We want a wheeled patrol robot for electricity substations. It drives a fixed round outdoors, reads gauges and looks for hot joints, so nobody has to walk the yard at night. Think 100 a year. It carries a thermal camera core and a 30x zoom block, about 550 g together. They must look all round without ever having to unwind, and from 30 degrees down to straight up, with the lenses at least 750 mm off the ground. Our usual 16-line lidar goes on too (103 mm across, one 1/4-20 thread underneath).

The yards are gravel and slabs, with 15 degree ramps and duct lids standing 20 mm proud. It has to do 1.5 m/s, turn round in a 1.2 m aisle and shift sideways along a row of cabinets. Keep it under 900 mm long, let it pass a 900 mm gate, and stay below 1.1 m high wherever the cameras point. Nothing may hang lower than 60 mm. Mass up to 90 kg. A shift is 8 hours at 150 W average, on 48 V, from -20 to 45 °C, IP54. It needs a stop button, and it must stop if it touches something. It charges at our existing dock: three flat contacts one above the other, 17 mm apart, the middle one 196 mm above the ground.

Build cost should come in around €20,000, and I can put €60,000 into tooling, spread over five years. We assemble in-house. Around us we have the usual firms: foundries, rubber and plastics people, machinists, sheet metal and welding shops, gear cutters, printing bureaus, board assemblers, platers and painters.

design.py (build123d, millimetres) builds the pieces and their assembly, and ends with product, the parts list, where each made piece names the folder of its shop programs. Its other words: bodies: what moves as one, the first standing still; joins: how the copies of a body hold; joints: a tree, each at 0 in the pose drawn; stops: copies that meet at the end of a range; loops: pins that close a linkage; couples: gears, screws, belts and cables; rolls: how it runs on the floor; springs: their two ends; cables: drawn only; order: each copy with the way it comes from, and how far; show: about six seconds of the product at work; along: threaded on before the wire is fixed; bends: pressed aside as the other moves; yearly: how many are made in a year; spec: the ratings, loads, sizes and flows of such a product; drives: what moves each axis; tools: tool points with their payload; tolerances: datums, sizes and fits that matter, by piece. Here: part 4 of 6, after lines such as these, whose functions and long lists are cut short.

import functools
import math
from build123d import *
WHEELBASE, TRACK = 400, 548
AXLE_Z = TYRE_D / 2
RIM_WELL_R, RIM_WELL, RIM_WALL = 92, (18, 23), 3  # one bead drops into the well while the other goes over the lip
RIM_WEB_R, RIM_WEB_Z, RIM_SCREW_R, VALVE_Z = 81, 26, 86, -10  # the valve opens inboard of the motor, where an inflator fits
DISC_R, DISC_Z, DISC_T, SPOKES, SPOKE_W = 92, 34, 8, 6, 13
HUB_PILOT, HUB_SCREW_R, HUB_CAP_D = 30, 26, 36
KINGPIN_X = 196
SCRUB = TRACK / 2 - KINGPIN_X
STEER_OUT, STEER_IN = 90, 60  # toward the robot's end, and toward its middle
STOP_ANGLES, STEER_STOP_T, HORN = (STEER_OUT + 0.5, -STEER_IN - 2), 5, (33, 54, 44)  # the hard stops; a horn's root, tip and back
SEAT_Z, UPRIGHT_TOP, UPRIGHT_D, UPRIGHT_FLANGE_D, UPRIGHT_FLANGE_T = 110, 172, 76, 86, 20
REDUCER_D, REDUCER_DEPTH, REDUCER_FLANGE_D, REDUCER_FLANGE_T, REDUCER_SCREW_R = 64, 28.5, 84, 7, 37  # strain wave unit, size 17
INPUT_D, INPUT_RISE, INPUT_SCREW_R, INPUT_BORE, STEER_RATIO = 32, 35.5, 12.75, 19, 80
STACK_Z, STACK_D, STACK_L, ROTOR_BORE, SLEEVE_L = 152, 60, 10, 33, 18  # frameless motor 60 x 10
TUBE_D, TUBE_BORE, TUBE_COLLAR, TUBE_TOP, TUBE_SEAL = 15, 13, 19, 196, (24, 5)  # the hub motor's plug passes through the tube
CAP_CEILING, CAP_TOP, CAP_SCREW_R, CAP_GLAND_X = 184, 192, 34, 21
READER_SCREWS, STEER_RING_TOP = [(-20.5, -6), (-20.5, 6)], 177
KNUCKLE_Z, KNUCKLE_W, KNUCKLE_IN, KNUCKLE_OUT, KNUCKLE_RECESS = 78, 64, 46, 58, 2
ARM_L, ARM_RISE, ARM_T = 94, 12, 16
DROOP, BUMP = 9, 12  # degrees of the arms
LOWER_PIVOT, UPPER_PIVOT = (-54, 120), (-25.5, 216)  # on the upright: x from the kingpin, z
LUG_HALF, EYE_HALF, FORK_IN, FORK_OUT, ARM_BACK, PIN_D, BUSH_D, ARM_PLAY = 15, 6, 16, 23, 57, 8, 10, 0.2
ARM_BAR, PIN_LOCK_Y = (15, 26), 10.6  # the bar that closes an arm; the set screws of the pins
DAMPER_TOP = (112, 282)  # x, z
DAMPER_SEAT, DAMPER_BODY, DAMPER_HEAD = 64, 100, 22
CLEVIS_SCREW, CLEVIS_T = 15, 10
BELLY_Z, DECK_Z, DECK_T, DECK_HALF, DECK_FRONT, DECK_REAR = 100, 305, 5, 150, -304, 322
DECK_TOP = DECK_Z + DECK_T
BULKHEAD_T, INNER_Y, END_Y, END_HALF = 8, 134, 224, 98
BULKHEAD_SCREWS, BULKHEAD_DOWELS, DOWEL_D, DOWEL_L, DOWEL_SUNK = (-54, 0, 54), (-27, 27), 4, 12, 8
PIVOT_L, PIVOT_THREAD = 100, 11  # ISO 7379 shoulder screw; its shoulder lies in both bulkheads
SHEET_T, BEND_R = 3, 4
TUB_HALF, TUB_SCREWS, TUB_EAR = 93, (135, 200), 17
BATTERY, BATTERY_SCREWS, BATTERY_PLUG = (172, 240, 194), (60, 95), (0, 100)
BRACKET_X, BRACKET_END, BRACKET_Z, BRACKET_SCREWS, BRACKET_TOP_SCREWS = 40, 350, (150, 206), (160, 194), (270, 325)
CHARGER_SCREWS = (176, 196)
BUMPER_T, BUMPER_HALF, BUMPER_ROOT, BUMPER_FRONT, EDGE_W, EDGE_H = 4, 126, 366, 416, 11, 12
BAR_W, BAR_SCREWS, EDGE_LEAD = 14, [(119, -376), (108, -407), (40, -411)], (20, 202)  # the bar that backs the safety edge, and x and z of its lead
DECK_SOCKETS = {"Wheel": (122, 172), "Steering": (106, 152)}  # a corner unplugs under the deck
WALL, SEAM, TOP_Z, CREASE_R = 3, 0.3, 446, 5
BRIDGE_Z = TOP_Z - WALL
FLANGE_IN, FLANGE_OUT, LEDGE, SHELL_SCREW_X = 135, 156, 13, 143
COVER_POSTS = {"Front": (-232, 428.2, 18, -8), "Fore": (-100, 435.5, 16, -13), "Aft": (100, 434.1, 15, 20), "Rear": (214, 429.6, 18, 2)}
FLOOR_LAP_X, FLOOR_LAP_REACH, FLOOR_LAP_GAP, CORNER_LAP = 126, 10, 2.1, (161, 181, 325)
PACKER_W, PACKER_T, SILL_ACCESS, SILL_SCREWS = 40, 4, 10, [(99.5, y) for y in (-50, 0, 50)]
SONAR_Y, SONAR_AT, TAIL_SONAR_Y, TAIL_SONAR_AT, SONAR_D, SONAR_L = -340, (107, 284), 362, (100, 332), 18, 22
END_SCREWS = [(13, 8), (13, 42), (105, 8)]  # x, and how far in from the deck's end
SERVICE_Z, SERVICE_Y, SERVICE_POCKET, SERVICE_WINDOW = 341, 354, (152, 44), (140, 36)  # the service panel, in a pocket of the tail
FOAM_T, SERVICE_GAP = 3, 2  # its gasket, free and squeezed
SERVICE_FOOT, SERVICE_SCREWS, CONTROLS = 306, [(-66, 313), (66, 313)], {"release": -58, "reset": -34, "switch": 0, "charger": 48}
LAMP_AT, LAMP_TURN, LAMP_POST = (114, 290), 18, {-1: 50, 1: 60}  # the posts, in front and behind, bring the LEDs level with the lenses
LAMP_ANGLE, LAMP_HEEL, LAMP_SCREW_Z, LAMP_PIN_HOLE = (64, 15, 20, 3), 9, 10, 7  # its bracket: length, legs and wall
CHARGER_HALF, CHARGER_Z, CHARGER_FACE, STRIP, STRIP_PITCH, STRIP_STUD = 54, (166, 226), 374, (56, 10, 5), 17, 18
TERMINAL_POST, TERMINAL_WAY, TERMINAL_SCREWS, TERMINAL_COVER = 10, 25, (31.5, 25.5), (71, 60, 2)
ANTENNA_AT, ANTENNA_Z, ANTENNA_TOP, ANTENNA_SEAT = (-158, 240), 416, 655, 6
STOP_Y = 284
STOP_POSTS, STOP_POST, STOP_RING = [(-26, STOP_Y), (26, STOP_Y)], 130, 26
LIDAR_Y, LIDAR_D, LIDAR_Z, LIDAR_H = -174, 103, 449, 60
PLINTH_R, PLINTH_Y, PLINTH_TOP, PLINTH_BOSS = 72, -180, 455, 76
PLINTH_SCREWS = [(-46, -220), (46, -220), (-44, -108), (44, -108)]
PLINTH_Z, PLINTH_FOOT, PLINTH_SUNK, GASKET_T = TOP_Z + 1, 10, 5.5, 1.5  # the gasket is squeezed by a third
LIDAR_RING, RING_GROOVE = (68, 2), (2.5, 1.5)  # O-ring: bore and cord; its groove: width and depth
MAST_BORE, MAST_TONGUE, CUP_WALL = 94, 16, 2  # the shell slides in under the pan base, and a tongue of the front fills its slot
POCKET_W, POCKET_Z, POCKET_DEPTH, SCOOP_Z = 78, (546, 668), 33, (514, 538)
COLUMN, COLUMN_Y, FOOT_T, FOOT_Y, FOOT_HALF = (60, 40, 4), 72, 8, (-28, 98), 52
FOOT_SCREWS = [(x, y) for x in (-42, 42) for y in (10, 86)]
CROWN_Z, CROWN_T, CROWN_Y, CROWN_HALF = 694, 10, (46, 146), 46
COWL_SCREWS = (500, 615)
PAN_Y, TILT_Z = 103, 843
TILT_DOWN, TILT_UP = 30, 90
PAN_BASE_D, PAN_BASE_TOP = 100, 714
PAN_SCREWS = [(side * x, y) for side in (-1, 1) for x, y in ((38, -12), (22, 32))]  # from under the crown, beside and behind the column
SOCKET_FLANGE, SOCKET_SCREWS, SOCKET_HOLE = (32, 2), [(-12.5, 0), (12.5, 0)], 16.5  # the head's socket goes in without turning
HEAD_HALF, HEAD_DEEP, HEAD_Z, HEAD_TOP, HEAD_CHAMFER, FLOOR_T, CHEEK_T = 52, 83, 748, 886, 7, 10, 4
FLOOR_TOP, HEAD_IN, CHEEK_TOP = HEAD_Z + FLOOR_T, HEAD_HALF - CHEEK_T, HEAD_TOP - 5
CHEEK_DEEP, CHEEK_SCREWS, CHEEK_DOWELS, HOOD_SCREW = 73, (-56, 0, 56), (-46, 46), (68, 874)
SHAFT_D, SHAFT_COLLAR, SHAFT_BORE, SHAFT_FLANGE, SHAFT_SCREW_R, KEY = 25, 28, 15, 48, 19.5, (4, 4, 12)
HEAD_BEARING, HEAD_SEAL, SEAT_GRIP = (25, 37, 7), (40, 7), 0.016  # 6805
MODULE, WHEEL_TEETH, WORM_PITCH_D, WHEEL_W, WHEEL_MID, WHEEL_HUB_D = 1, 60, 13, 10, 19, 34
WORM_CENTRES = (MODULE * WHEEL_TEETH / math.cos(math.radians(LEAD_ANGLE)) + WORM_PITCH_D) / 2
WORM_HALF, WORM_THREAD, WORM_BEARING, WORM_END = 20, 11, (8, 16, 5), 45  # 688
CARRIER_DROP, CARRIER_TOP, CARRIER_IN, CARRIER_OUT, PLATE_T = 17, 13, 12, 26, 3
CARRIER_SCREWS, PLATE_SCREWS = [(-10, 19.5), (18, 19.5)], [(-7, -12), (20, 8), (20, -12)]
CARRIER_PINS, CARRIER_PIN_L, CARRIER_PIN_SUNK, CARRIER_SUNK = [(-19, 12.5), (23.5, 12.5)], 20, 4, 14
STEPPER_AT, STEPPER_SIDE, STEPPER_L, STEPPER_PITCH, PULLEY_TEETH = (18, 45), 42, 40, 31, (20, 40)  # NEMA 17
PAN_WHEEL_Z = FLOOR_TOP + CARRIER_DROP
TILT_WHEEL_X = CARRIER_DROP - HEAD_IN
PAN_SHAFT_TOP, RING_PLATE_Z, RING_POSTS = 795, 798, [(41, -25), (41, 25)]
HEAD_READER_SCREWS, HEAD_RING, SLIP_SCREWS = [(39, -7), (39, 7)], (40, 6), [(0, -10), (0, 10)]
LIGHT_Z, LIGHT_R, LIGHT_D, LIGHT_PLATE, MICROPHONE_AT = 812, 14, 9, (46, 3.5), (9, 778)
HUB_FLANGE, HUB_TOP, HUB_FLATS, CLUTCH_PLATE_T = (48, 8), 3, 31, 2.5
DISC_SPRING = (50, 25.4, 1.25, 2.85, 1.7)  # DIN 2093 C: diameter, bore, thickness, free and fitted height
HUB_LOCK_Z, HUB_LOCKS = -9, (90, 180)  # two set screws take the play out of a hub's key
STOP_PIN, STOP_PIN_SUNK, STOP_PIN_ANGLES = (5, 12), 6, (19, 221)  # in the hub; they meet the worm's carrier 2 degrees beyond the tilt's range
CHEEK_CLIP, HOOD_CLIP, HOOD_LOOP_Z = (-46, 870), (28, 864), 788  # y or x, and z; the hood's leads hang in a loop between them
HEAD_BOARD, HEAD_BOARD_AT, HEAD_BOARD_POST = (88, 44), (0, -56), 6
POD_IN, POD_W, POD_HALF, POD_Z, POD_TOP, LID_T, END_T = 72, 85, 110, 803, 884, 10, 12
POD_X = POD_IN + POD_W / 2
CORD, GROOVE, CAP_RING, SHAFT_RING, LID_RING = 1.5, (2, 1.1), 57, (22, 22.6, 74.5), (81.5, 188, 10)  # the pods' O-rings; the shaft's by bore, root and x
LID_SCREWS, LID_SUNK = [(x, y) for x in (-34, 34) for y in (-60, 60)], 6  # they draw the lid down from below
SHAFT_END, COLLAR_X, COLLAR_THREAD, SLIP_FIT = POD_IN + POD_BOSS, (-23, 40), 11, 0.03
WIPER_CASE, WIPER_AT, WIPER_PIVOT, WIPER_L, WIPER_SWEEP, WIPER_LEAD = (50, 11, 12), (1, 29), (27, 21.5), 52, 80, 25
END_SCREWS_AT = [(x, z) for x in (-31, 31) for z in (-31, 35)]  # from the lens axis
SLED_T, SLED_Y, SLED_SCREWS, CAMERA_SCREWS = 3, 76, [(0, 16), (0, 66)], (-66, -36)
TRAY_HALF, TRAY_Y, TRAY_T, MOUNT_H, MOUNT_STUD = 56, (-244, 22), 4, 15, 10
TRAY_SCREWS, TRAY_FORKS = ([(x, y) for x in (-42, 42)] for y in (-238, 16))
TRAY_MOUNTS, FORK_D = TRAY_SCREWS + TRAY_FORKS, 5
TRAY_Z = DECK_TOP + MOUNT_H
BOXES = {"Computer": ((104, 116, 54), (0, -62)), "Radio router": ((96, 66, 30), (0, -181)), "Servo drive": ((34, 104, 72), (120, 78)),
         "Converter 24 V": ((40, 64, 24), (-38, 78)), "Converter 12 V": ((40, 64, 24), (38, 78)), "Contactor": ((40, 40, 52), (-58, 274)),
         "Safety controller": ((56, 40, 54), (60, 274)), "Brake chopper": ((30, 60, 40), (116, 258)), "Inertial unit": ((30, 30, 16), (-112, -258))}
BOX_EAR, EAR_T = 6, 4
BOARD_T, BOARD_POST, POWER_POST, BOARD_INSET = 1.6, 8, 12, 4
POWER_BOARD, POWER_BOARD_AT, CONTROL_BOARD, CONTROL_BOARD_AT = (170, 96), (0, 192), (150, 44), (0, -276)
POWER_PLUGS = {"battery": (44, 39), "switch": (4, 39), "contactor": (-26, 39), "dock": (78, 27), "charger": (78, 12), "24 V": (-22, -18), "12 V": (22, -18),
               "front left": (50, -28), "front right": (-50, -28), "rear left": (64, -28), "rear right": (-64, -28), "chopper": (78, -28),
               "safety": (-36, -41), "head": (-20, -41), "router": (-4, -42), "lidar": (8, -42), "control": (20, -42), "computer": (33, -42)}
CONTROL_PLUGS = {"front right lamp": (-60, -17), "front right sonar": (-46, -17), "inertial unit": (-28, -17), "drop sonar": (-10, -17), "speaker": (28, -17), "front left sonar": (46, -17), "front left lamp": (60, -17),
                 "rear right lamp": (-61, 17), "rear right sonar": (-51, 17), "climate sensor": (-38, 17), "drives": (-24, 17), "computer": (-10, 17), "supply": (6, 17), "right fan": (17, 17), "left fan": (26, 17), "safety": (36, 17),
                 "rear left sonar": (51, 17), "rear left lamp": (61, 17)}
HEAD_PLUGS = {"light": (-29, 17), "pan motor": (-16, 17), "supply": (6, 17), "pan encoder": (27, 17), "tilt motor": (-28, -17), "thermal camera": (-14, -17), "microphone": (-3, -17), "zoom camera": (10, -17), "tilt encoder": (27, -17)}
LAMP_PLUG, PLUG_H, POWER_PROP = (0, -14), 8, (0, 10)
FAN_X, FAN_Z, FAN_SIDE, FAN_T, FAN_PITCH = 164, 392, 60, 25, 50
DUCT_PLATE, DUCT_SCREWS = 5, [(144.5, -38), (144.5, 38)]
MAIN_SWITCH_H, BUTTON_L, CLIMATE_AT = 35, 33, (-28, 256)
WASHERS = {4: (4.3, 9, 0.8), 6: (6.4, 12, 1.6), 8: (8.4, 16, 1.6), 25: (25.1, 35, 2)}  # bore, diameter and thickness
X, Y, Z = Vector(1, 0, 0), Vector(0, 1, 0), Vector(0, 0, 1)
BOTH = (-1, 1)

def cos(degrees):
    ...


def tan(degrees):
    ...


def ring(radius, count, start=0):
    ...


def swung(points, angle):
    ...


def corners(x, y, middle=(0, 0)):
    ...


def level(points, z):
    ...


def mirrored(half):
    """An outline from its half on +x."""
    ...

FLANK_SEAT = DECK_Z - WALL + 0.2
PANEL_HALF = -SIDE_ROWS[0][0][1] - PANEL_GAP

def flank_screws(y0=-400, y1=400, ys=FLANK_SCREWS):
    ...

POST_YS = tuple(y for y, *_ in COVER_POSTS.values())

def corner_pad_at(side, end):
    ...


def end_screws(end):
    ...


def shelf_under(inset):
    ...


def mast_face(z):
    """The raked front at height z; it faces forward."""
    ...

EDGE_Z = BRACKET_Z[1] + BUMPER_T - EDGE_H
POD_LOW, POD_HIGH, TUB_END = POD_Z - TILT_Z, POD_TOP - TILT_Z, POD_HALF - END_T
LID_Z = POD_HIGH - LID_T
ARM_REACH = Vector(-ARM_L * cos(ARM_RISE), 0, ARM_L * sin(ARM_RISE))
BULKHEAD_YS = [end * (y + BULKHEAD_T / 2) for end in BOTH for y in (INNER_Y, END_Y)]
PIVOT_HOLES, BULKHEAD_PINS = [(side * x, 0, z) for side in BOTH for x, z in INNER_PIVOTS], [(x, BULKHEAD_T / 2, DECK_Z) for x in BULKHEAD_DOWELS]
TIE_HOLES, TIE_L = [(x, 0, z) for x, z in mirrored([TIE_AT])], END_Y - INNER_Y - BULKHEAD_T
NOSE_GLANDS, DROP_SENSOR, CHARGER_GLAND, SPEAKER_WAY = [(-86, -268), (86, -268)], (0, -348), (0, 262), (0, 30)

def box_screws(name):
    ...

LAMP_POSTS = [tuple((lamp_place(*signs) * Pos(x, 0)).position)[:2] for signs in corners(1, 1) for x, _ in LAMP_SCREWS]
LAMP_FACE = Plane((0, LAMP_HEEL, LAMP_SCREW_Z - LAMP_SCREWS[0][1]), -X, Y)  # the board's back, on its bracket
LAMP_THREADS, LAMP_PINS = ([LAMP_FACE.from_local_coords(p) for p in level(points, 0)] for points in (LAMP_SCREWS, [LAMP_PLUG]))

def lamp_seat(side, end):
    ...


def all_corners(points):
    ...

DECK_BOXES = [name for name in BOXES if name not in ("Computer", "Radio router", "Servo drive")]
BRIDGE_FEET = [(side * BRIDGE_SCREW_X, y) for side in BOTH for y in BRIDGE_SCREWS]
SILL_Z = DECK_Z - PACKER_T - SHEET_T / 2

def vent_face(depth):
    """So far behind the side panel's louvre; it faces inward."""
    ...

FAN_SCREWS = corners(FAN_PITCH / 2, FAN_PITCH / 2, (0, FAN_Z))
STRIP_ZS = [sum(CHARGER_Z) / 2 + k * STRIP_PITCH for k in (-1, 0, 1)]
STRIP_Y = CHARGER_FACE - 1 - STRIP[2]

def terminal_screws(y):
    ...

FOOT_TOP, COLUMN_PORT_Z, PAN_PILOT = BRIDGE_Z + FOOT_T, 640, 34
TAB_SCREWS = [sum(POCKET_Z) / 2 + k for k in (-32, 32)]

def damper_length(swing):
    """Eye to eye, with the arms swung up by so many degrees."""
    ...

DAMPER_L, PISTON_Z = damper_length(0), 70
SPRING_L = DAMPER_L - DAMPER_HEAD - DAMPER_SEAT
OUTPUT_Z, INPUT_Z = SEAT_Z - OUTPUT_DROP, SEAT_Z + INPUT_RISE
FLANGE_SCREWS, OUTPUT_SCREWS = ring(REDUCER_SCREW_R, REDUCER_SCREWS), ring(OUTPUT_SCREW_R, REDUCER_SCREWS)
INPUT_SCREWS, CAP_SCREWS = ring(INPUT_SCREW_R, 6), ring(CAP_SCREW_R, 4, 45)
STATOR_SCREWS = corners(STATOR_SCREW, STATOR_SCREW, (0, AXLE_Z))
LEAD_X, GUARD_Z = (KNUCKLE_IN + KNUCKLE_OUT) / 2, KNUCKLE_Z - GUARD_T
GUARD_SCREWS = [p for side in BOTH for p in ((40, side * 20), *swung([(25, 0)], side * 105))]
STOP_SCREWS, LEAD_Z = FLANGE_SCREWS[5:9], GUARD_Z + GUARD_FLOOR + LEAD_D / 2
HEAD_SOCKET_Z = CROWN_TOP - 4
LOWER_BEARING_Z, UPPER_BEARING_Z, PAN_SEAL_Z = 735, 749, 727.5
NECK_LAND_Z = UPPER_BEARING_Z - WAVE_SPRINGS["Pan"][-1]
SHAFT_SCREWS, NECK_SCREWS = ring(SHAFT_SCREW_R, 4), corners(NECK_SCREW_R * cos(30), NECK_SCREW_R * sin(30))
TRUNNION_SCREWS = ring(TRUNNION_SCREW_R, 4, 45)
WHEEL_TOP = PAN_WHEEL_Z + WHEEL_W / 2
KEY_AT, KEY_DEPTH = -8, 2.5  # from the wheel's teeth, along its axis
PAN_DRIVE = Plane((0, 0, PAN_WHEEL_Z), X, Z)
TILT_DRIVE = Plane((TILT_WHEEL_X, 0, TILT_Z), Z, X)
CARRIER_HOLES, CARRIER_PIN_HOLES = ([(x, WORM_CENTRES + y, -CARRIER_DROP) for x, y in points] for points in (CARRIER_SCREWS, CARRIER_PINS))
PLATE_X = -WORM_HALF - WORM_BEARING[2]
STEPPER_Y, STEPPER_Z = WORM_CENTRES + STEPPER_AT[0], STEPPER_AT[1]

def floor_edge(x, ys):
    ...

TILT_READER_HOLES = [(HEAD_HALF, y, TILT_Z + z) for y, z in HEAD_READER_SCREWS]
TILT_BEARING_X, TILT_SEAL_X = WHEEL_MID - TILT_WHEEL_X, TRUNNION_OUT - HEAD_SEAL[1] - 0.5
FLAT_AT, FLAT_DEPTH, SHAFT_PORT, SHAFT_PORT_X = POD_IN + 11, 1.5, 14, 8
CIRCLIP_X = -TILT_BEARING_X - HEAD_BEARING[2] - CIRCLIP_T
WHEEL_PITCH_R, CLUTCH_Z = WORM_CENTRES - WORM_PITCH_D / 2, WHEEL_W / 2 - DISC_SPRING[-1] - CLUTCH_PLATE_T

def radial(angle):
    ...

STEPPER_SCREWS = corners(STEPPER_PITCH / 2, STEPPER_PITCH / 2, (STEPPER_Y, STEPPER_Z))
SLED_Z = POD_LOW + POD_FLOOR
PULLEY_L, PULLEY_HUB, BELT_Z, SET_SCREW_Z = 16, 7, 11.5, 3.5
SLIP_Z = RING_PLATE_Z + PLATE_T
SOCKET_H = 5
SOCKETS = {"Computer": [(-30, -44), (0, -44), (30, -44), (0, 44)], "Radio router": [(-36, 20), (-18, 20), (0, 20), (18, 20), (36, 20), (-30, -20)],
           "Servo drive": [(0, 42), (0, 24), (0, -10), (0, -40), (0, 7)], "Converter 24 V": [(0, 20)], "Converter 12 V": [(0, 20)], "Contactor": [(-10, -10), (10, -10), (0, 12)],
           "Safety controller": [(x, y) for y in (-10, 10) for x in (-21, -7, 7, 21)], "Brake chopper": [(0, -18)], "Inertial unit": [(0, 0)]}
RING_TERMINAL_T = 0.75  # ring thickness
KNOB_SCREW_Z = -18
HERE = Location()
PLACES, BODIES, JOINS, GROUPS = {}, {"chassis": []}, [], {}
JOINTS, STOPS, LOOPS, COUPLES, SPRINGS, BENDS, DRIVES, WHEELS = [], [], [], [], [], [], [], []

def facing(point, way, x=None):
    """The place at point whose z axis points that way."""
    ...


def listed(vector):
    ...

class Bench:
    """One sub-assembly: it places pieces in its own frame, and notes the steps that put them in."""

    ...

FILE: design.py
CORNERS = {"front left": (1, -1), "front right": (-1, -1), "rear left": (1, 1), "rear right": (-1, 1)}
DAMPER_FOOT, UPPER_LUG = (Vector(x, 0, z) for x, z in (LOWER_PIVOT, UPPER_PIVOT))
DAMPER_EYE = Vector(DAMPER_TOP[0] - KINGPIN_X, 0, DAMPER_TOP[1])
OUTER_PIN_L = 45


def corner_bench(corner):
    side, end = CORNERS[corner]
    return Bench(Pos(side * KINGPIN_X, end * WHEELBASE / 2, 0) * Rot(0, 0, 90 - 90 * side)), Y * (side * end)


def build_arm(bench, body, outer, out, **travel):
    arm = bench.aside(facing(outer, ARM_REACH.cross(out), ARM_REACH), body)
    holder = arm.fit("Arm")
    for u, v, way in ((0, -FORK_IN, Y), (0, FORK_IN, -Y), (ARM_L, ARM_PLAY - ARM_BACK, -Y), (ARM_L, FORK_OUT - ARM_PLAY, Y)):
        arm.fit("Bush", facing((u, v, 0), way), way, 12, (holder, "press"))
    bench.joint(body, "chassis", body, outer + ARM_REACH, -Y, **travel)
    return arm


def build_damper(bench, corner):
    body, rod = f"{corner} damper", f"{corner} damper rod"
    damper = bench.aside(facing(DAMPER_FOOT, DAMPER_EYE - DAMPER_FOOT, Y.cross(DAMPER_EYE - DAMPER_FOOT)), body)
    tube, piston = damper.unit({"Damper body": body, "Damper rod": rod})
    BENDS.append([damper.fit("Bump rubber", HERE, Z, 60, (piston, "press"), rod), tube])
    spring = damper.fit("Spring", Pos(0, 0, DAMPER_SEAT), Z, 120)
    damper.fit("Damper head", HERE, Z, body=rod)
    damper.joint(body, f"{corner} upright", body, (0, 0, 0), Y)
    damper.joint(rod, body, rod, (0, 0, DAMPER_BODY), Z, "slide", range=[round(damper_length(swing) - DAMPER_L, 2) for swing in (BUMP, -DROOP)])
    LOOPS.append({"between": [rod, "chassis"], "at": bench.at(*DAMPER_EYE), "axis": bench.way(Y)})
    STOPS.extend({"joint": f"{corner} lower arm", "at": swing, "between": [piston, tube]} for swing in (-DROOP, BUMP))
    SPRINGS.append({"copy": spring, "from": [body, damper.at(0, 0, DAMPER_SEAT)], "to": [rod, damper.at(0, 0, DAMPER_SEAT + SPRING_L)]})
    return damper


WHEEL_PLACE = facing((SCRUB, 0, AXLE_Z), X, Y)


def build_knuckle(bench, corner):
    wheel, knuckle = f"{corner} wheel", bench.aside(body=f"{corner} knuckle")
    holder = knuckle.fit("Knuckle")
    tube = knuckle.fit("Cable tube", HERE, -Z, 140, (holder, "press"))
    knuckle.fit("Lead pad", HERE, -Z, 30, (holder, "glue"))
    motor = knuckle.unit({"Hub motor stator": None, "Hub motor shell": wheel}, WHEEL_PLACE, X)
    knuckle.screws("Countersunk screw", 6, 20, [(KNUCKLE_IN, *p) for p in STATOR_SCREWS], -X)
    knuckle.joint(wheel, knuckle.body, wheel, (SCRUB, 0, AXLE_Z), X)
    DRIVES.append({"joint": wheel, "by": motor, "rated": 14, "peak": 30, "speed": 720, "brake": True})
    return knuckle, tube


def build_steering(bench, corner, out):
    steer, turning, spinning = f"{corner} steering", f"{corner} knuckle", f"{corner} rotor"
    upright = bench.aside(body=f"{corner} upright")
    housing = upright.fit("Upright")
    _, output, wave = upright.unit({"Reducer housing": None, "Reducer output": turning, "Reducer input": spinning}, HERE, -Z, 70)
    flange, stopped = SEAT_Z - REDUCER_FLANGE_T, [(x, y * out.Y) for x, y in STOP_SCREWS]
    upright.screws("Cap screw", 3, 12, [(x, y * out.Y, flange) for x, y in FLANGE_SCREWS if (x, y) not in STOP_SCREWS], -Z)
    upright.fit("Steering stop", Pos(0, 0, flange - STEER_STOP_T / 2) * Rot(90 - 90 * out.Y, 0, 0), -Z, 40)
    upright.screws("Cap screw", 3, 18, level(stopped, flange - STEER_STOP_T), -Z)
    stator = upright.fit("Steering stator", HERE, Z, join=(housing, "glue"))
    rotor = upright.aside(body=spinning)
    hub = rotor.fit("Rotor sleeve")
    magnets = rotor.fit("Steering rotor", HERE, Z, join=(hub, "glue"))
    upright.take("rotor", rotor, Z)
    upright.screws("Cap screw", 3, 22, level(INPUT_SCREWS, INPUT_Z + SLEEVE_L), Z, spinning)
    knuckle, tube = build_knuckle(bench, corner)
    upright.take("knuckle", knuckle, -Z, 160)
    upright.screws("Cap screw", 3, 12, level(OUTPUT_SCREWS, KNUCKLE_Z + 4), -Z, turning)
    upright.fit("Cable guard", HERE, -Z, 12, body=turning)
    upright.screws("Countersunk screw", 4, 16, level(GUARD_SCREWS, GUARD_Z), -Z, turning)
    upright.fit("Steering encoder ring", HERE, Z, body=turning)
    upright.screws("Set screw", 3, 6, [(TUBE_D / 2 + 6, 0, STEER_RING_TOP - 2.5)], X, turning)
    cap = upright.aside()
    lid = cap.fit("Upright cap")
    cap.fit("Steering encoder reader", HERE, -Z)
    cap.screws("Cap screw", 3, 10, level(READER_SCREWS, CAP_CEILING - 6), -Z)
    cap.fit("Tube seal", Pos(0, 0, CAP_TOP - TUBE_SEAL[1]), Z, join=(lid, "press"))
    cap.fit("Cable gland", Pos(CAP_GLAND_X, 0, CAP_TOP), Z)
    upright.take("cap", cap, Z)
    upright.screws("Cap screw", 4, 30, level(CAP_SCREWS, CAP_TOP), Z)
    upright.fit("Tube bush", HERE, Z, 20, (tube, "press"), turning)
    upright.joint(upright.body, f"{corner} lower arm", upright.body, DAMPER_FOOT, Y)
    upright.joint(steer, upright.body, turning, (0, 0, SEAT_Z), Z, range=[-STEER_IN, STEER_OUT] if out.Y > 0 else [-STEER_OUT, STEER_IN])
    upright.joint(spinning, upright.body, spinning, (0, 0, STACK_Z), Z)
    LOOPS.append({"between": [f"{corner} upper arm", upright.body], "at": bench.at(*UPPER_LUG), "axis": bench.way(Y)})
    COUPLES.append({"follows": spinning, "drive": steer, "ratio": -STEER_RATIO, "between": [wave, output], "unit": True})
    DRIVES.append({"joint": steer, "by": [stator, magnets], "rated": 22, "peak": 43, "speed": 90, "brake": False})
    return upright


def hang_corner(robot, corner):
    """Upright, damper and arms are pinned together on the bench; the upper arm goes over the damper before its clevis."""
    (bench, out), lean = corner_bench(corner), (DAMPER_EYE - DAMPER_FOOT).normalized()
    lower, upper = build_arm(bench, f"{corner} lower arm", DAMPER_FOOT, out, range=[-DROOP, BUMP]), build_arm(bench, f"{corner} upper arm", UPPER_LUG, out)
    module = build_steering(bench, corner, out)

    def pin(piece, length, at, lock, way, body=None):
        module.fit(piece, facing(at - Y * length / 2, Y), out, 60, body=body)
        module.screws("Set screw", 4, 5, [at + Y * lock + way * (PIN_D / 2 + 5)], way, body)

    module.take("damper", build_damper(bench, corner), lean)
    module.take("arm", lower, -X)
    pin("Outer pin", OUTER_PIN_L, DAMPER_FOOT, PIN_LOCK_Y, -Z)
    module.take("arm", upper, lean)
    pin("Outer pin", OUTER_PIN_L, UPPER_LUG, 0, Z)
    module.fit("Clevis", Pos(DAMPER_EYE), Z, body="chassis")
    pin("Damper pin", 2 * LUG_HALF, DAMPER_EYE, PIN_LOCK_Y, X, "chassis")
    bench.take("corner", module, X, 200)
    for outer in (DAMPER_FOOT, UPPER_LUG):
        inside, seat = (outer + ARM_REACH + out * (y - WHEELBASE / 2) for y in (INNER_Y, END_Y + BULKHEAD_T))
        bench.fit("Pivot wave spring", facing(inside, -out), -out, 20)
        bench.fit("Pivot screw", facing(seat - out * PIVOT_L, -out), -out, 125)
        bench.fit("Pivot washer", facing(seat, out), out, 15)  # the nut clamps it to the shoulder, steel on steel, and doesn't draw the bulkheads together
        bench.fit("Pivot nut", facing(seat + out * WASHERS[6][2], out), out, 15)
    bench.screws("Cap screw", 5, 16, [(DAMPER_EYE.X + side * CLEVIS_SCREW, 0, DECK_TOP) for side in BOTH], Z)
    robot.steps += bench.steps


def deck_socket(corner, name):
    (side, end), (x, y) = CORNERS[corner], DECK_SOCKETS[name]
    return facing((side * x, end * y, DECK_Z), -Z, X * side)


def mount_wheel(robot, corner):
    out = X * CORNERS[corner][0]
    for name, way in zip(DECK_SOCKETS, ([-out * 10, -Z * 20, out * 140], -Z)):
        robot.fit(f"{name} plug", deck_socket(corner, name), way, 15)
    hub, top = corner_bench(corner)[0].aside(WHEEL_PLACE, f"{corner} wheel"), DISC_Z + DISC_T
    wheel = hub.aside()
    rim = wheel.fit("Rim")
    wheel.fit("Valve", facing((RIM_WELL_R, 0, VALVE_Z), X, -Z), -X, 30)
    wheel.fit("Valve nut", facing((RIM_WELL_R, 0, VALVE_Z), X), X, 20)
    WHEELS.append([wheel.body, wheel.fit("Tyre", HERE, -Z, 100, (rim, "press"))])  # levered on over the well, and held by its beads and the air
    centre = wheel.aside()
    disc = centre.fit("Spoke disc")
    centre.fit("Hub cap", HERE, Z, join=(disc, "press"))  # with the bare disc flat on the anvil; the hub's screws lie outside it
    wheel.take("wheel centre", centre, Z)
    wheel.screws("Button screw", 4, 16, level(ring(RIM_SCREW_R, SPOKES), top), Z)
    hub.take("wheel", wheel, Z, 150)
    hub.screws("Cap screw", 5, 12, level(ring(HUB_SCREW_R, SPOKES, 180 / SPOKES), top - 4), Z)
    robot.steps += hub.steps


def build_bulkhead(piece, y, end):
    bench = Bench(Rot(0, 0, 90 - 90 * end))
    plate = bench.fit(piece, Pos(0, y, 0))
    bench.fit("Dowel", [Pos(0, y, -DOWEL_SUNK) * Pos(*p) for p in BULKHEAD_PINS], Z, 20, (plate, "press"))
    return bench

def build_frame_end(end):
    """A pair of bulkheads with its spacers and brackets, and the bumper or the charging block."""
    bench = build_bulkhead("End bulkhead", END_Y, end)
    bench.fit("Bracket", [Pos(side * BRACKET_X, 0, 0) for side in BOTH], Y)
    bench.screws("Cap screw", 5, 20, [(side * BRACKET_X, END_Y, z) for side in BOTH for z in BRACKET_SCREWS], -Y)
    bench.fit("Bulkhead spacer", [facing((x, END_Y, z), -Y) for x, _, z in TIE_HOLES], -Y)
    bench.screws("Cap screw", 5, 20, [(x, END_Y + BULKHEAD_T, z) for x, _, z in TIE_HOLES], Y)
    bench.take("bulkhead", build_bulkhead("Inner bulkhead", INNER_Y, end), -Y)
    bench.screws("Cap screw", 5, 20, [(x, INNER_Y, z) for x, _, z in TIE_HOLES], -Y)
    bench.frame = HERE
    if end < 0:
        plate = bench.fit("Bumper plate", HERE, Z, 120)
        bench.screws("Button screw", 5, 12, [(side * BRACKET_X, -y, BRACKET_Z[1] + BUMPER_T) for side in BOTH for y in BRACKET_TOP_SCREWS], Z)
        bar = bench.fit("Bumper bar", HERE, -Z)
        bench.screws("Cap screw", 4, 12, level(mirrored(BAR_SCREWS), EDGE_Z), -Z)
        bench.fit("Edge bush", facing((EDGE_LEAD[0], -BUMPER_FRONT - 2, EDGE_LEAD[1]), Y), Y, 20, (bar, "press"))
        bench.fit("Safety edge", HERE, -Y, 100, (bar, "glue"))
        bench.fit("Sonar", facing((*DROP_SENSOR, BRACKET_Z[1]), -Z), -Z, join=(plate, "glue"))
    else:
        charger = bench.aside()
        charger.fit("Charging block")
        lug = STRIP_Y - TERMINAL_POST
        charger.fit("Charging strip", [facing((0, STRIP_Y, z), Y, X) for z in STRIP_ZS], Y)
        charger.screws("Cap screw", 3, 10, [(side * STRIP_STUD, STRIP_Y - 5, z) for side in BOTH for z in STRIP_ZS], -Y)
        charger.fit(f"Standoff {TERMINAL_POST}", [facing((0, STRIP_Y, z), -Y, X) for z in STRIP_ZS], -Y)  # each lead is clamped on metal alone
        for z in STRIP_ZS:
            charger.unit({"Ring terminal": None, "Terminal sleeve": None}, facing((0, lug, z), -Y, X), -Y)
        charger.screws("Button screw", 4, 8, [(0, lug - RING_TERMINAL_T, z) for z in STRIP_ZS], -Y)
        charger.fit("Terminal cover", HERE, -Y)
        charger.screws("Cap screw", 3, 8, terminal_screws(BRACKET_END - TERMINAL_COVER[2]), -Y)
        bench.take("charger", charger, Y)
        bench.screws("Cap screw", 4, 16, [(side * BRACKET_X, CHARGER_FACE - 16, z) for side in BOTH for z in CHARGER_SCREWS], Y)
    return bench


def build_frame(robot):
    robot.fit("Deck")
    for end in BOTH:
        robot.take("frame end", build_frame_end(end), -Z)
    robot.screws("Cap screw", 5, 16, [(x, y, DECK_TOP) for x in BULKHEAD_SCREWS for y in BULKHEAD_YS], Z)
    robot.fit("Cable gland", [facing(p, -Z) for p in level([*NOSE_GLANDS, CHARGER_GLAND], DECK_Z)], -Z, 30)  # where thin leads share one, its insert has a hole for each
    for name in DECK_SOCKETS:
        robot.fit(f"{name} socket", [deck_socket(corner, name) for corner in CORNERS], -Z, 30)
    robot.fit("Climate sensor", facing((*CLIMATE_AT, DECK_Z), -Z), -Z, 30)
    for piece in ("Sill packer", "Sill"):
        robot.fit(piece, [HERE, Rot(0, 0, 180)], -Z)
    robot.screws("Button screw", 5, 12, level(mirrored(SILL_SCREWS), SILL_Z - SHEET_T / 2), -Z)
    for corner in CORNERS:
        hang_corner(robot, corner)
    tub = robot.aside()
    pack = tub.fit("Battery")
    tub.fit("Battery seal", Pos(*BATTERY_PLUG, BELLY_Z + SHEET_T + BATTERY[2]), Z, join=(pack, "glue"))
    tub.fit("Battery tub", [HERE, Rot(0, 0, 180)], -Z, 220)
    tub.screws("Button screw", 6, 12, level(corners(*BATTERY_SCREWS), BELLY_Z), -Z)
    robot.take("battery", tub, -Z, 230)
    for side in BOTH:
        robot.screws("Button screw", 5, 12, [(side * TUB_HALF, end * (INNER_Y + BULKHEAD_T / 2), z) for end in BOTH for z in TUB_SCREWS], X * side)


def drive_place(side, end):
    x, y = BOXES["Servo drive"][1]
    return Pos(side * x, end * y, DECK_TOP) * Rot(0, 0, 90 - 90 * end)


def build_service_panel():
    bench, back = Bench(), SERVICE_Y - SHEET_T
    plate = bench.fit("Service panel", Rot(0, 0, 90))
    bench.fit("Service gasket", HERE, Y, join=(plate, "glue"))
    switch = facing((CONTROLS["switch"], back, SERVICE_Z), -Y, Z)
    bench.fit("Main switch", switch, -Y, 50)
    bench.fit("Panel nut", facing((CONTROLS["switch"], SERVICE_Y, SERVICE_Z), Y), Y, 30)
    bench.fit("Switch knob", switch, Y, 30)
    bench.screws("Set screw", 4, 10, [(CONTROLS["switch"], back - KNOB_SCREW_Z, SERVICE_Z + 13)], Z)
    for piece, names in (("Push button", ("release", "reset")), ("Charging socket", ("charger",))):
        bench.fit(piece, [facing((CONTROLS[name], SERVICE_Y, SERVICE_Z), Y, X) for name in names], Y)
        bench.fit("Button nut", [facing((CONTROLS[name], back, SERVICE_Z), -Y, Z) for name in names], -Y)
    return bench


def build_fan(side):
    """Both fans blow toward the right: in through the left louvre, and out through the right one."""
    bench = Bench(Rot(0, 0, 90 - 90 * side))
    duct = bench.fit("Fan duct")
    bench.fit("Insert", [facing((FAN_X, *p), -X) for p in FAN_SCREWS], -X, join=(duct, "press"))  # melted in
    bench.fit("Fan", facing((FAN_X - FAN_T * (side < 0), 0, FAN_Z), -X * side, Y), -X)
    bench.screws("Button screw", 3, 30, [(FAN_X - FAN_T, *p) for p in FAN_SCREWS], -X)
    return bench


def build_lamp(side, end):
    bench = Bench(lamp_seat(side, end))
    bench.fit("Lamp bracket")
    bench.fit("Lamp board", Location(LAMP_FACE), Y)
    bench.screws("Cap screw", 3, 5, [p + Y * BOARD_T for p in LAMP_THREADS], Y)
    return bench


def fit_electrics(robot):
    robot.fit("Servo drive", [drive_place(*signs) for signs in CORNERS.values()], Z, 100)
    for name in DECK_BOXES:
        robot.fit(name, Pos(*BOXES[name][1], DECK_TOP), Z, 100)
    robot.screws("Cap screw", 4, 8, level(all_corners(box_screws("Servo drive")) + [p for name in DECK_BOXES for p in box_screws(name)], DECK_TOP + EAR_T), Z)
    robot.board("Power board", POWER_BOARD, POWER_BOARD_AT, DECK_TOP, POWER_POST)
    robot.board("Control board", CONTROL_BOARD, CONTROL_BOARD_AT, DECK_TOP, BOARD_POST)
    for end in BOTH:
        posts = [(x, y) for x, y in LAMP_POSTS if y * end > 0]
        robot.fit(f"Standoff {LAMP_POST[end]}", [Pos(*p) for p in level(posts, DECK_TOP)], Z)
        for side in BOTH:
            robot.take("lamp", build_lamp(side, end), Z)
        robot.screws("Cap screw", 3, 8, level(posts, DECK_TOP + LAMP_POST[end] + LAMP_ANGLE[-1]), Z)
    robot.fit("Rubber mount", [Pos(*p) for p in level(TRAY_MOUNTS, DECK_TOP)], Z)
    robot.fit("Tray screw", [Pos(*p) for p in level(TRAY_FORKS, TRAY_Z)], Z)
    for side in BOTH:
        robot.take("fan", build_fan(side), Z, 130)
    robot.take("service panel", build_service_panel(), Y)
    robot.fit("Small washer", [Pos(*p) for p in level(SERVICE_SCREWS, DECK_TOP + SHEET_T)], Z, 20)
    robot.screws("Cap screw", 4, 8, level(mirrored(DUCT_SCREWS), DECK_TOP + EAR_T) + level(SERVICE_SCREWS, DECK_TOP + SHEET_T + WASHERS[4][2]), Z)
    robot.fit(f"Standoff {STOP_POST}", [Pos(*p) for p in level(STOP_POSTS, DECK_TOP)], Z)
    robot.fit("Stop seat", HERE, Z)
    robot.screws("Countersunk screw", 4, 10, level(STOP_POSTS, BRIDGE_Z), Z)
    bridge = robot.aside()
    hat = bridge.fit("Bridge")
    for nut, points in (("Clinch nut", FOOT_SCREWS), ("Small clinch nut", PLINTH_SCREWS)):
        bridge.fit(nut, [facing(p, -Z) for p in level(points, BRIDGE_Z - SHEET_T)], -Z, join=(hat, "press"))
    bridge.fit("Bridge grommet", Pos(0, COLUMN_Y, BRIDGE_Z), Z, 20, (hat, "snap"))
    robot.take("bridge", bridge, Z, 150)
    robot.screws("Cap screw", 5, 8, level(BRIDGE_FEET, DECK_TOP + SHEET_T), Z)
    tray = robot.aside()
    tray.fit("Tray")
    for name in ("Computer", "Radio router"):
        tray.fit(name, Pos(*BOXES[name][1], TRAY_Z + TRAY_T), Z, 100)
        tray.screws("Cap screw", 4, 8, level(box_screws(name), TRAY_Z + TRAY_T + EAR_T), Z)
    robot.take("tray", tray, [-Y * 11, Z * 16, -Y * 340])
    robot.screws("Cap screw", 4, 8, level(TRAY_SCREWS, TRAY_Z + TRAY_T), Z)


def build_end_shell(end):
    bench = Bench()
    shell = bench.fit("Nose" if end < 0 else "Tail")
    (x, z), y = (SONAR_AT, SONAR_Y) if end < 0 else (TAIL_SONAR_AT, TAIL_SONAR_Y)
    bench.fit("Sonar", [facing((side * x, y, z), Y * end) for side in BOTH], Y * end, 90, (shell, "glue"))
    for hand in ("Left", "Right"):
        bench.fit(f"{hand} {'front' if end < 0 else 'rear'} lens", HERE, -Y * end, 150, (shell, "glue"))
    return bench


def build_fender(corner):
    (side, end), bench, hand = CORNERS[corner], Bench(), " ".join(corner.split()[::-1]).capitalize()
    shell = bench.fit(f"{hand} fender")
    bench.fit("Front panel seal" if side != end else "Rear panel seal", Rot(0, 0, 90 - 90 * side), X * side, 20, (shell, "glue"))
    bench.fit(f"{hand} seal", HERE, Y * end, 20, (shell, "glue"))
    bench.fit("Corner pad", Pos(*corner_pad_at(side, end)), Z, 20, (shell, "glue"))
    bench.fit(f"{'Front' if end < 0 else 'Rear'} floor gasket", Pos(0, 0, DECK_Z + FLOOR_LAP_GAP - FOAM_T / 2) * Rot(0, 90 - 90 * side, 0), -Z, 20, (shell, "glue"))
    return bench


ANTENNA_FENDER_SCREWS = [(-x, y) for x, y in flank_screws(PANEL_HALF)]


def fit_top(robot):
    fender = build_fender("rear right")
    base, _ = fender.unit({"Antenna base": None, "Antenna whip": None}, Pos(*ANTENNA_AT, ANTENNA_Z), Z)
    fender.fit("Washer", Pos(*ANTENNA_AT, ANTENNA_Z - ANTENNA_SEAT - 1.6), -Z, 20)
    fender.fit("Antenna nut", Pos(*ANTENNA_AT, ANTENNA_Z - ANTENNA_SEAT - 5.6), -Z, 20)
    robot.take("fender", fender, -X)
    robot.screws("Button screw", 4, 8, level(ANTENNA_FENDER_SCREWS, FLANK_SEAT), -Z)
    cover = robot.aside()
    roof = cover.fit("Top cover")
    cover.fit("Cover gasket", HERE, -Z, join=(roof, "glue"))
    for name, (y, _, _, fall) in COVER_POSTS.items():
        for side in BOTH:
            foot = Pos(side * SHELL_SCREW_X, y, DECK_TOP) * Rot(0, 0, 90 + side * (fall - 90))
            post = cover.fit(f"{name} cover post", foot, -Z, join=(roof, "glue"))
            cover.fit("Post insert", foot * Rot(180, 0, 0), -Z, 20, (post, "press"))  # melted in
    robot.take("cover", cover, Z, 380)
    robot.fit("Stop button seal", Pos(0, STOP_Y, TOP_Z + GROOVE[1] - CORD / 2), Z)
    robot.unit({"Stop button body": None, "Stop button head": None}, Pos(0, STOP_Y, TOP_Z), Z)
    robot.fit("Panel nut", Pos(0, STOP_Y, BRIDGE_Z - PLATE_T - 6), [-Z * 40, Y * 120])
    robot.fit("Antenna sleeve", Pos(*ANTENNA_AT, ANTENNA_Z), Z, 250, (base, "press"))


def fit_shells(robot):
    """They slide in under the top cover, whose posts are screwed down last; side panels, nose and tail come off by themselves for work on the electrics."""
    for corner in ("front left", "front right", "rear left"):
        robot.take("fender", build_fender(corner), X * CORNERS[corner][0])
    for side in BOTH:
        panel = robot.aside(Rot(0, 0, 90 - 90 * side))
        shell = panel.fit("Side panel")
        panel.fit("Filter mat", Location(vent_face(WALL)), vent_face(WALL).z_dir, 20, (shell, "glue"))
        for end in BOTH:
            panel.fit("Panel end seal", Pos(0, end * (PANEL_HALF + GASKET_T / 2), 0), Y * end, 20, (shell, "glue"))
        robot.take("side", panel, X * side)
    for end in BOTH:
        robot.take("end shell", build_end_shell(end), Y * end, 170)
    flanks = [p for p in mirrored(flank_screws()) if p not in ANTENNA_FENDER_SCREWS]
    robot.screws("Button screw", 4, 8, level(flanks, FLANK_SEAT), -Z)
    robot.screws("Button screw", 4, 8, [(x, y, shelf_under(inset - 2)) for end in BOTH for (x, y), (_, inset) in zip(end_screws(end), mirrored(END_SCREWS))], -Z)
    for side in BOTH:
        robot.screws("Button screw", 4, 16, [(side * x, y, FLANK_SEAT) for x, y in flank_screws(ys=POST_YS)], -Z, beside=X * side * 200)


def fit_mast(robot):
    mast = robot.aside()
    foot = mast.fit("Mast foot")
    column = mast.fit("Mast column", HERE, Z, join=(foot, "weld"))
    mast.fit("Mast crown", HERE, Z, join=(column, "weld"))
    mast.fit("Foot seal", HERE, -Z, join=(foot, "glue"))
    mast.fit("Column grommet", facing((0, COLUMN_Y + COLUMN[1] / 2, COLUMN_PORT_Z), Y), Y, 20, (column, "snap"))
    robot.take("mast", mast, Z)
    robot.screws("Cap screw", 6, 16, level(FOOT_SCREWS, FOOT_TOP), Z)
    robot.fit("Grommet", Pos(*SPEAKER_WAY, FOOT_TOP), Z, join=(foot, "press"))
    front, scoop = robot.aside(), mast_face(sum(SCOOP_Z) / 2)
    cowl = front.fit("Mast front")
    front.fit("Speaker", facing(scoop.from_local_coords((0, 4, -POCKET_DEPTH - CUP_WALL)), -scoop.z_dir), -scoop.z_dir, 100, (cowl, "glue"))
    robot.take("mast front", front, -Y, 200)
    for side in BOTH:
        robot.screws("Button screw", 4, 8, [(side * (COLUMN[0] / 2 + WALL), COLUMN_Y, z) for z in TAB_SCREWS], X * side)
    plinth = robot.aside()
    base = plinth.fit("Plinth")
    plinth.fit("Plinth gasket", HERE, -Z, join=(base, "glue"))
    plinth.fit("Lidar seal", Pos(0, LIDAR_Y, LIDAR_Z - RING_GROOVE[1] + LIDAR_RING[1] / 2), Z)
    plinth.unit({"Lidar base": None, "Lidar window": None, "Lidar cap": None}, Pos(0, LIDAR_Y, LIDAR_Z), Z)
    plinth.fit("Lidar screw", facing((0, LIDAR_Y, BRIDGE_Z), -Z), -Z)
    robot.take("lidar", plinth, Z, 280)
    robot.screws("Cap screw", 4, 12, level(PLINTH_SCREWS, PLINTH_TOP - PLINTH_SUNK), Z)


def fit_worm_drive(holder, plane, axis, wheel):
    """The worm in its carrier, then the stepper and the belt; they turn the joint named axis."""
    drive, worm_body, motor_body = holder.aside(Location(plane)), f"{axis} worm", f"{axis} motor"
    plate, pulleys = PLATE_X - PLATE_T, PLATE_X - PLATE_T - 1
    carrier = drive.aside()
    housing = carrier.fit("Worm carrier")
    far = carrier.bearing(688, facing((WORM_HALF, WORM_CENTRES, 0), X), housing, worm_body, -X, 70)
    worm = carrier.fit("Worm", facing((0, WORM_CENTRES, 0), X, -Y), -X, 80, body=worm_body)
    near = carrier.bearing(688, facing((PLATE_X, WORM_CENTRES, 0), X), housing, worm_body, -X)
    JOINS.extend([race, worm, "press"] for race in (far, near))
    carrier.fit("Motor plate", HERE, -X)
    carrier.screws("Cap screw", 3, 8, [(plate, WORM_CENTRES + y, z) for y, z in PLATE_SCREWS], -X)
    drive.take("worm", carrier, Y)
    drive.screws("Cap screw", 4, 20, [(x, y, CARRIER_TOP - CARRIER_SUNK) for x, y, _ in CARRIER_HOLES], Z)
    drive.fit("Carrier pin", [Pos(x, y, z - CARRIER_PIN_SUNK) for x, y, z in CARRIER_PIN_HOLES], Z, 40, (housing, "press"))  # reamed through both once the mesh is set
    motor = drive.unit({"Stepper": None, "Stepper shaft": motor_body}, facing((PLATE_X, STEPPER_Y, STEPPER_Z), -X, Y), X)
    drive.screws("Cap screw", 3, 6, [(plate, *p) for p in STEPPER_SCREWS], -X)
    wheels = []
    for piece, (y, z), hub, body in (("Worm pulley", (WORM_CENTRES, 0), 9, worm_body), ("Motor pulley", (STEPPER_Y, STEPPER_Z), 7, motor_body)):
        wheels.append(drive.fit(piece, facing((pulleys, y, z), -X, Y), -X, 30, body=body))
        drive.screws("Set screw", 4, 5, [(pulleys - SET_SCREW_Z, y + hub, z)], Y, body)
        drive.joint(body, holder.body, body, (pulleys, y, z), X)
    belt = drive.fit("Belt", facing((pulleys - BELT_Z, WORM_CENTRES, 0), X, (0, *STEPPER_AT)), "wound")  # slipped on with the stepper slid in, then tensioned
    holder.steps += drive.steps
    COUPLES.append({"follows": worm_body, "drive": axis, "ratio": -WHEEL_TEETH, "between": [worm, wheel]})
    COUPLES.append({"follows": motor_body, "drive": worm_body, "between": wheels[::-1], "belt": belt})
    return motor


def build_cheek(head, side):
    bench, out = head.aside(), X * side
    plate = bench.fit("Left cheek" if side > 0 else "Right cheek")
    bench.fit("Cheek seal", Rot(0, 0, 90 - 90 * side), Z, 150, (plate, "glue"))
    if side > 0:
        bench.fit("Cable clip", facing((HEAD_IN, *CHEEK_CLIP), -X, -Y), -X, join=(plate, "glue"))
    trunnion = bench.aside(facing((0, 0, TILT_Z), out, Y))
    housing = trunnion.fit("Trunnion")
    trunnion.bearing(6805, Pos(0, 0, TILT_BEARING_X), housing, "cameras", -Z)
    bench.take("trunnion", trunnion, out)
    bench.screws("Cap screw", 4, 12, [(side * HEAD_IN, y, TILT_Z + z) for y, z in TRUNNION_SCREWS], -out)
    return bench, housing


def fit_pod(head, side):
    pod = head.aside(Pos(side * POD_X, 0, TILT_Z), "cameras")
    turned = Rot(0, 0, 90 - 90 * side)
    pod.fit("Shaft seal", facing((side * (SHAFT_RING[2] - POD_X), 0, 0), X), X * side, 30)
    pod.fit("Pod", turned, X * side)
    pod.screws("Set screw", 6, 16, [(side * (FLAT_AT - POD_X), 0, SHAFT_D / 2 - FLAT_DEPTH + 16)], Z)
    sled = pod.aside()
    sled.fit("Sled")
    sled.fit("Zoom camera" if side > 0 else "Thermal camera", HERE, Z)
    sled.screws("Countersunk screw", 3, 8, [(0, y, SLED_Z) for y in CAMERA_SCREWS], -Z)
    pod.take("camera", sled, [Y * 10, Z * 100])
    pod.screws("Cap screw", 3, 8, level(SLED_SCREWS, SLED_Z + SLED_T), Z)
    pod.fit("Lid seal", Pos(0, 0, LID_Z + GROOVE[1] - CORD / 2), Z)
    pod.fit("Pod lid", HERE, Z)
    pod.screws("Cap screw", 4, 70, level(LID_SCREWS, POD_LOW + LID_SUNK), -Z)
    for end in BOTH:
        face = pod.aside(facing((0, end * TUB_END, 0), Y * end, -X * end))
        face.fit("Cap seal", Pos(0, 0, GROOVE[1] - CORD / 2), Z)
        cap = face.fit("Pod cap" if end > 0 else "Camera bezel" if side > 0 else "Thermal bezel", HERE, Z)
        face.screws("Cap screw", 3, 12, level(END_SCREWS_AT, END_T - 6), Z)
        if end < 0:
            face.fit("Camera window" if side > 0 else "Germanium window", HERE, Z, join=(cap, "glue"))
        if end < 0 < side:
            case, arm, _ = face.unit({"Wiper case": None, "Wiper arm": "wiper", "Wiper blade": "wiper"}, HERE, Z)
            JOINS.append([case, cap, "glue"])
            face.joint("wiper", "cameras", "wiper", (*WIPER_PIVOT, END_T), Z, range=[0, WIPER_SWEEP])
            DRIVES.append({"joint": "wiper", "by": [case, arm], "rated": 0.1, "peak": 0.2, "speed": 120, "brake": False})
        pod.steps += face.steps
    head.steps += pod.steps


def fit_worm_wheel(bench, place, way, travel):
    clutch = bench.aside(place)
    hub = clutch.fit("Clutch hub")
    if bench.body == "cameras":
        for out in map(radial, STOP_PIN_ANGLES):
            clutch.fit("Stop pin", facing(out * (HUB_FLANGE[0] / 2 - STOP_PIN_SUNK) + Z * HUB_LOCK_Z, out), out, 20, (hub, "press"))
    wheel = clutch.fit("Worm wheel", HERE, Z)
    clutch.fit("Clutch plate", Pos(0, 0, CLUTCH_Z), Z)
    bench.take("worm wheel", clutch, way, travel)
    return wheel


def lock_hub(bench, place, body=None):
    """Once the nut has set the clutch."""
    hub = bench.aside(place, body)
    for out in map(radial, HUB_LOCKS):
        hub.screws("Set screw", 4, 10, [out * (SHAFT_D / 2 + 10) + Z * HUB_LOCK_Z], out)
    bench.steps += hub.steps


def fit_tilt_shaft(cheek_group):
    """The clutch's nut clamps the right bearing's inner ring between hub and circlip; the left one floats on a wave spring."""
    place = facing((0, 0, TILT_Z), X, Z)
    axle, keyed, face = cheek_group.aside(place, "cameras"), Pos(0, 0, TILT_WHEEL_X), TILT_WHEEL_X + WHEEL_W / 2
    shaft = axle.fit("Tilt shaft")
    for piece, x in (("Clutch nut", face + WASHERS[SHAFT_D][2]), ("Support ring", face), ("Disc spring", face - DISC_SPRING[-1])):
        axle.fit(piece, Pos(0, 0, x), -Z, 100)
    axle.fit("Key", facing((SHAFT_D / 2 - KEY_DEPTH, 0, TILT_WHEEL_X + KEY_AT), X, Z), X)
    wheel = fit_worm_wheel(axle, keyed, -Z, 100)
    axle.fit("Head encoder ring", Pos(0, 0, COLLAR_X[1]), Z, join=(shaft, "glue"))
    axle.fit("Tilt wave spring", Pos(0, 0, COLLAR_X[1] + HEAD_RING[1]), Z)
    cheek_group.take("tilt shaft", axle, X)
    cheek_group.fit("Circlip", place * Pos(0, 0, CIRCLIP_X), -X, 40, (shaft, "snap"), "cameras")
    lock_hub(cheek_group, place * keyed, "cameras")
    return wheel

def build_head():
    """A unit that is built, meshed and zeroed on the bench."""
    fixed = Bench(Pos(0, PAN_Y, 0))
    head = fixed.aside(body="head")
    head.steps = fixed.steps
    fixed.fit("Pan base")
    shaft = fixed.fit("Pan shaft", HERE, Z)
    fixed.screws("Cap screw", 4, 16, level(SHAFT_SCREWS, PAN_BASE_TOP + 7), Z)
    neck = head.aside()
    housing = neck.fit("Neck")
    neck.bearing(6805, Pos(0, 0, LOWER_BEARING_Z), housing, "chassis", -Z)
    neck.fit("Pan seal", Pos(0, 0, PAN_SEAL_Z), -Z, join=(housing, "press"))
    neck.fit("Bearing spacer", HERE, Z, body="chassis")
    neck.fit("Pan wave spring", Pos(0, 0, NECK_LAND_Z), Z)
    neck.unit({"Bearing 6805 inner ring": "chassis", "Bearing 6805 outer ring": None}, Pos(0, 0, UPPER_BEARING_Z), Z)
    floor = neck.fit("Head floor", HERE, Z)
    for side in BOTH:
        neck.fit("Dowel", [facing(p, X * side) for p in floor_edge(side * (HEAD_IN - DOWEL_SUNK), CHEEK_DOWELS)], X * side, 20, (floor, "press"))
        neck.fit("Floor seal", Rot(0, 0, 90 - 90 * side), Y * side, 20, (floor, "glue"))
    neck.screws("Cap screw", 4, 20, level(NECK_SCREWS, FLOOR_TOP), Z)
    head.take("neck", neck, Z)
    fixed.fit("Key", facing((0, KEY_DEPTH - SHAFT_D / 2, PAN_WHEEL_Z + KEY_AT), -Y, Z), -Y, 100)
    keyed = Pos(0, 0, PAN_WHEEL_Z) * Rot(0, 0, -90)
    wheel = fit_worm_wheel(fixed, keyed, Z, 60)
    fixed.fit("Disc spring", Pos(0, 0, WHEEL_TOP - DISC_SPRING[-1]), Z)
    fixed.fit("Head encoder ring", Pos(0, 0, WHEEL_TOP), Z)
    fixed.fit("Shaft nut", Pos(0, 0, WHEEL_TOP + HEAD_RING[1]), Z)
    lock_hub(fixed, keyed)
    fixed.fit("Slip ring bush", HERE, Z, join=(shaft, "press"))
    pan_motor = fit_worm_drive(head, PAN_DRIVE, "pan", wheel)
    head.board("Head board", HEAD_BOARD, HEAD_BOARD_AT, FLOOR_TOP, HEAD_BOARD_POST)
    head.fit(f"Standoff {RING_PLATE_Z - FLOOR_TOP}", [Pos(*p) for p in level(RING_POSTS, FLOOR_TOP)], Z)
    plate = head.aside()
    plate.fit("Ring plate")
    plate.fit("Head encoder reader", Pos(0, 0, RING_PLATE_Z), -Z)
    plate.screws("Cap screw", 3, 8, level(HEAD_READER_SCREWS, SLIP_Z), Z)
    plate.unit({"Slip ring body": None, "Slip ring rotor": "chassis"}, HERE, Z)
    plate.screws("Cap screw", 3, 5, level(SLIP_SCREWS, SLIP_Z + 2), Z)
    head.take("ring plate", plate, Z)
    head.screws("Cap screw", 3, 8, level(RING_POSTS, SLIP_Z), Z)

    cheeks = {side: build_cheek(head, side) for side in BOTH}
    (right, _), (left, _) = cheeks.values()
    tilt_motor = fit_worm_drive(right, TILT_DRIVE, "tilt", fit_tilt_shaft(right))
    left.fit("Head encoder reader", facing((HEAD_IN, 0, TILT_Z), X, Y), -X)
    left.screws("Button screw", 3, 10, TILT_READER_HOLES, X)
    for side, (cheek_group, trunnion) in cheeks.items():
        cheek_group.fit("Tilt seal", facing((side * (TILT_SEAL_X + HEAD_SEAL[1]), 0, TILT_Z), -X * side), X * side, join=(trunnion, "press"))
        head.take("cheek", cheek_group, X * side, 160)
        head.screws("Countersunk screw", 4, 12, floor_edge(side * HEAD_HALF, CHEEK_SCREWS), X * side)
    hood = head.aside()
    shell = hood.fit("Hood")
    for side in BOTH:
        hood.fit("Insert", [facing((side * (HEAD_IN - 0.1), end * HOOD_SCREW[0], HOOD_SCREW[1]), X * side) for end in BOTH], X * side, join=(shell, "press"))  # melted in
    hood.fit("Microphone", facing((MICROPHONE_AT[0], WALL - HEAD_DEEP, MICROPHONE_AT[1]), Y), Y, join=(shell, "glue"))
    hood.fit("Fill light", facing((0, WALL - HEAD_DEEP, LIGHT_Z), -Y, X), Y, join=(shell, "glue"))
    hood.fit("Cable clip", facing((HOOD_CLIP[0], WALL - HEAD_DEEP, HOOD_CLIP[1]), Y, -X), Y, join=(shell, "glue"))
    head.take("hood", hood, Z, 150)
    for side in BOTH:
        head.screws("Countersunk screw", 3, 8, [(side * HEAD_HALF, end * HOOD_SCREW[0], HOOD_SCREW[1]) for end in BOTH], X * side)
    for side in BOTH:
        fit_pod(head, side)
    head.joint("pan", "chassis", "head", (0, 0, HEAD_Z), Z)
    head.joint("tilt", "head", "cameras", (0, 0, TILT_Z), -X, range=[-TILT_DOWN, TILT_UP])
    DRIVES.append({"joint": "pan", "by": pan_motor, "rated": 5, "peak": 8, "speed": 60, "brake": False})
    DRIVES.append({"joint": "tilt", "by": tilt_motor, "rated": 5, "peak": 8, "speed": 40, "brake": False})
    fixed.fit("Head socket", HEAD_SOCKET, -Z, 30)  # soldered outside to the slip ring's leads, which coil up in the shaft as it goes home
    fixed.screws("Button screw", 3, 8, level(SOCKET_SCREWS, HEAD_SOCKET_Z - SOCKET_FLANGE[1]), -Z)
    return fixed


HEAD_SOCKET = facing((0, 0, HEAD_SOCKET_Z), -Z, X)


def fit_head(robot):
    """Four screws and one plug, behind the mast's shell."""
    robot.take("head", build_head(), Z)
    robot.screws("Cap screw", 6, 20, [(x, PAN_Y + y, CROWN_Z) for x, y in PAN_SCREWS], -Z)
    robot.fit("Head plug", Pos(0, PAN_Y, 0) * HEAD_SOCKET, [-Z * 10, Y * 100])
    robot.fit("Mast shell", HERE, [Y * 150, Z * 30, Y * 200])
    robot.screws("Button screw", 4, 8, [(0, COLUMN_Y + COLUMN[1] / 2 + WALL, z) for z in COWL_SCREWS], Y)


ROBOT = Bench()
for stage in (build_frame, fit_electrics, fit_top, fit_mast, fit_head, fit_shells):
    stage(ROBOT)
for corner in CORNERS:
    mount_wheel(ROBOT, corner)


def copies(name, shape):
    return [place * shape for place in PLACES[name]]


# ---------------------------------------------------------------- Cables

# Their plugs, and the ties that bundle and hold them every 100 mm, are not drawn
CABLES, BEND = [], 3.5  # the radius of a bend, in diameters
SHEATH, LIVE, DATA = "black rubber", "red plastic", "grey plastic"


def cable(d, *route, finish=SHEATH, frame=HERE, body="chassis"):
    """Straight runs with a bend at each corner of the route; a body's name in it says what carries the cable from there on."""
    points = []
    for item in route:
        if isinstance(item, str):
            body = item
        else:
            points.append((body, (frame * Pos(*item)).position))
    ways = [(b - a).normalized() for (_, a), (_, b) in zip(points, points[1:])]
    through = [(*points[0], ways[0])]
    for (body, corner), into, out in zip(points[1:], ways, ways[1:]):
        half, radius = into.get_angle(out) / 2, BEND * d
        reach = radius * tan(half)
        if half < 0.5:
            through.append((body, corner, out))
            continue
        apex = [(body, corner + (out - into).normalized() * radius * (1 / cos(half) - 1), (into + out).normalized())] * (half > 25)
        through += [(body, corner - into * reach, into), *apex, (body, corner + out * reach, out)]
    through.append((*points[-1], ways[-1]))
    CABLES.append({"d": d, "finish": finish, "through": [[body, listed(point), listed(way)] for body, point, way in through]})


def slack_helix(d, middle, z0, z1, radius, turns, start, finish):
    """Slack that lies in a helix about an upright axis."""
    steps, rise = round(8 * turns), (z1 - z0) / (2 * math.pi * turns)
    through = []
    for k in range(steps + 1):
        (x, y), = swung([(radius, 0)], start + 45 * k)
        through.append(["chassis", listed((middle[0] + x, middle[1] + y, z0 + (z1 - z0) * k / steps)), listed(Vector(-y, x, rise).normalized())])
    CABLES.append({"d": d, "finish": finish, "through": through})


def up(point, z):
    return [point, (*point[:2], z)]


def over(start, z, end, *by):
    """The route up from one socket, across at height z, and down into another."""
    return [*up(start, z), *level(by, z), *up(end, z)[::-1]]


def beside(point, x=0, y=0):
    return (point[0] + x, point[1] + y, point[2])


def plug(plugs, name, middle, z):
    return beside((*middle, z + BOARD_T + PLUG_H), *plugs[name])


def power(name):
    return plug(POWER_PLUGS, name, POWER_BOARD_AT, DECK_TOP + POWER_POST)


def control(name):
    return plug(CONTROL_PLUGS, name, CONTROL_BOARD_AT, DECK_TOP + BOARD_POST)


def head_plug(name):
    return plug(HEAD_PLUGS, name, HEAD_BOARD_AT, FLOOR_TOP + HEAD_BOARD_POST)


def socket(name, number=0):
    (_, _, height), middle = BOXES[name]
    return beside((*middle, (DECK_TOP if name in DECK_BOXES else TRAY_Z + TRAY_T) + height + SOCKET_H), *SOCKETS[name][number])


def drive_socket(corner, number):
    return tuple((drive_place(*CORNERS[corner]) * Pos(*SOCKETS["Servo drive"][number], BOXES["Servo drive"][0][2] + SOCKET_H)).position)


def control_lead(name, depth):
    """From the back of a control on the service panel."""
    return [(CONTROLS[name], SERVICE_Y - depth - k, SERVICE_Z) for k in (0, 16)]
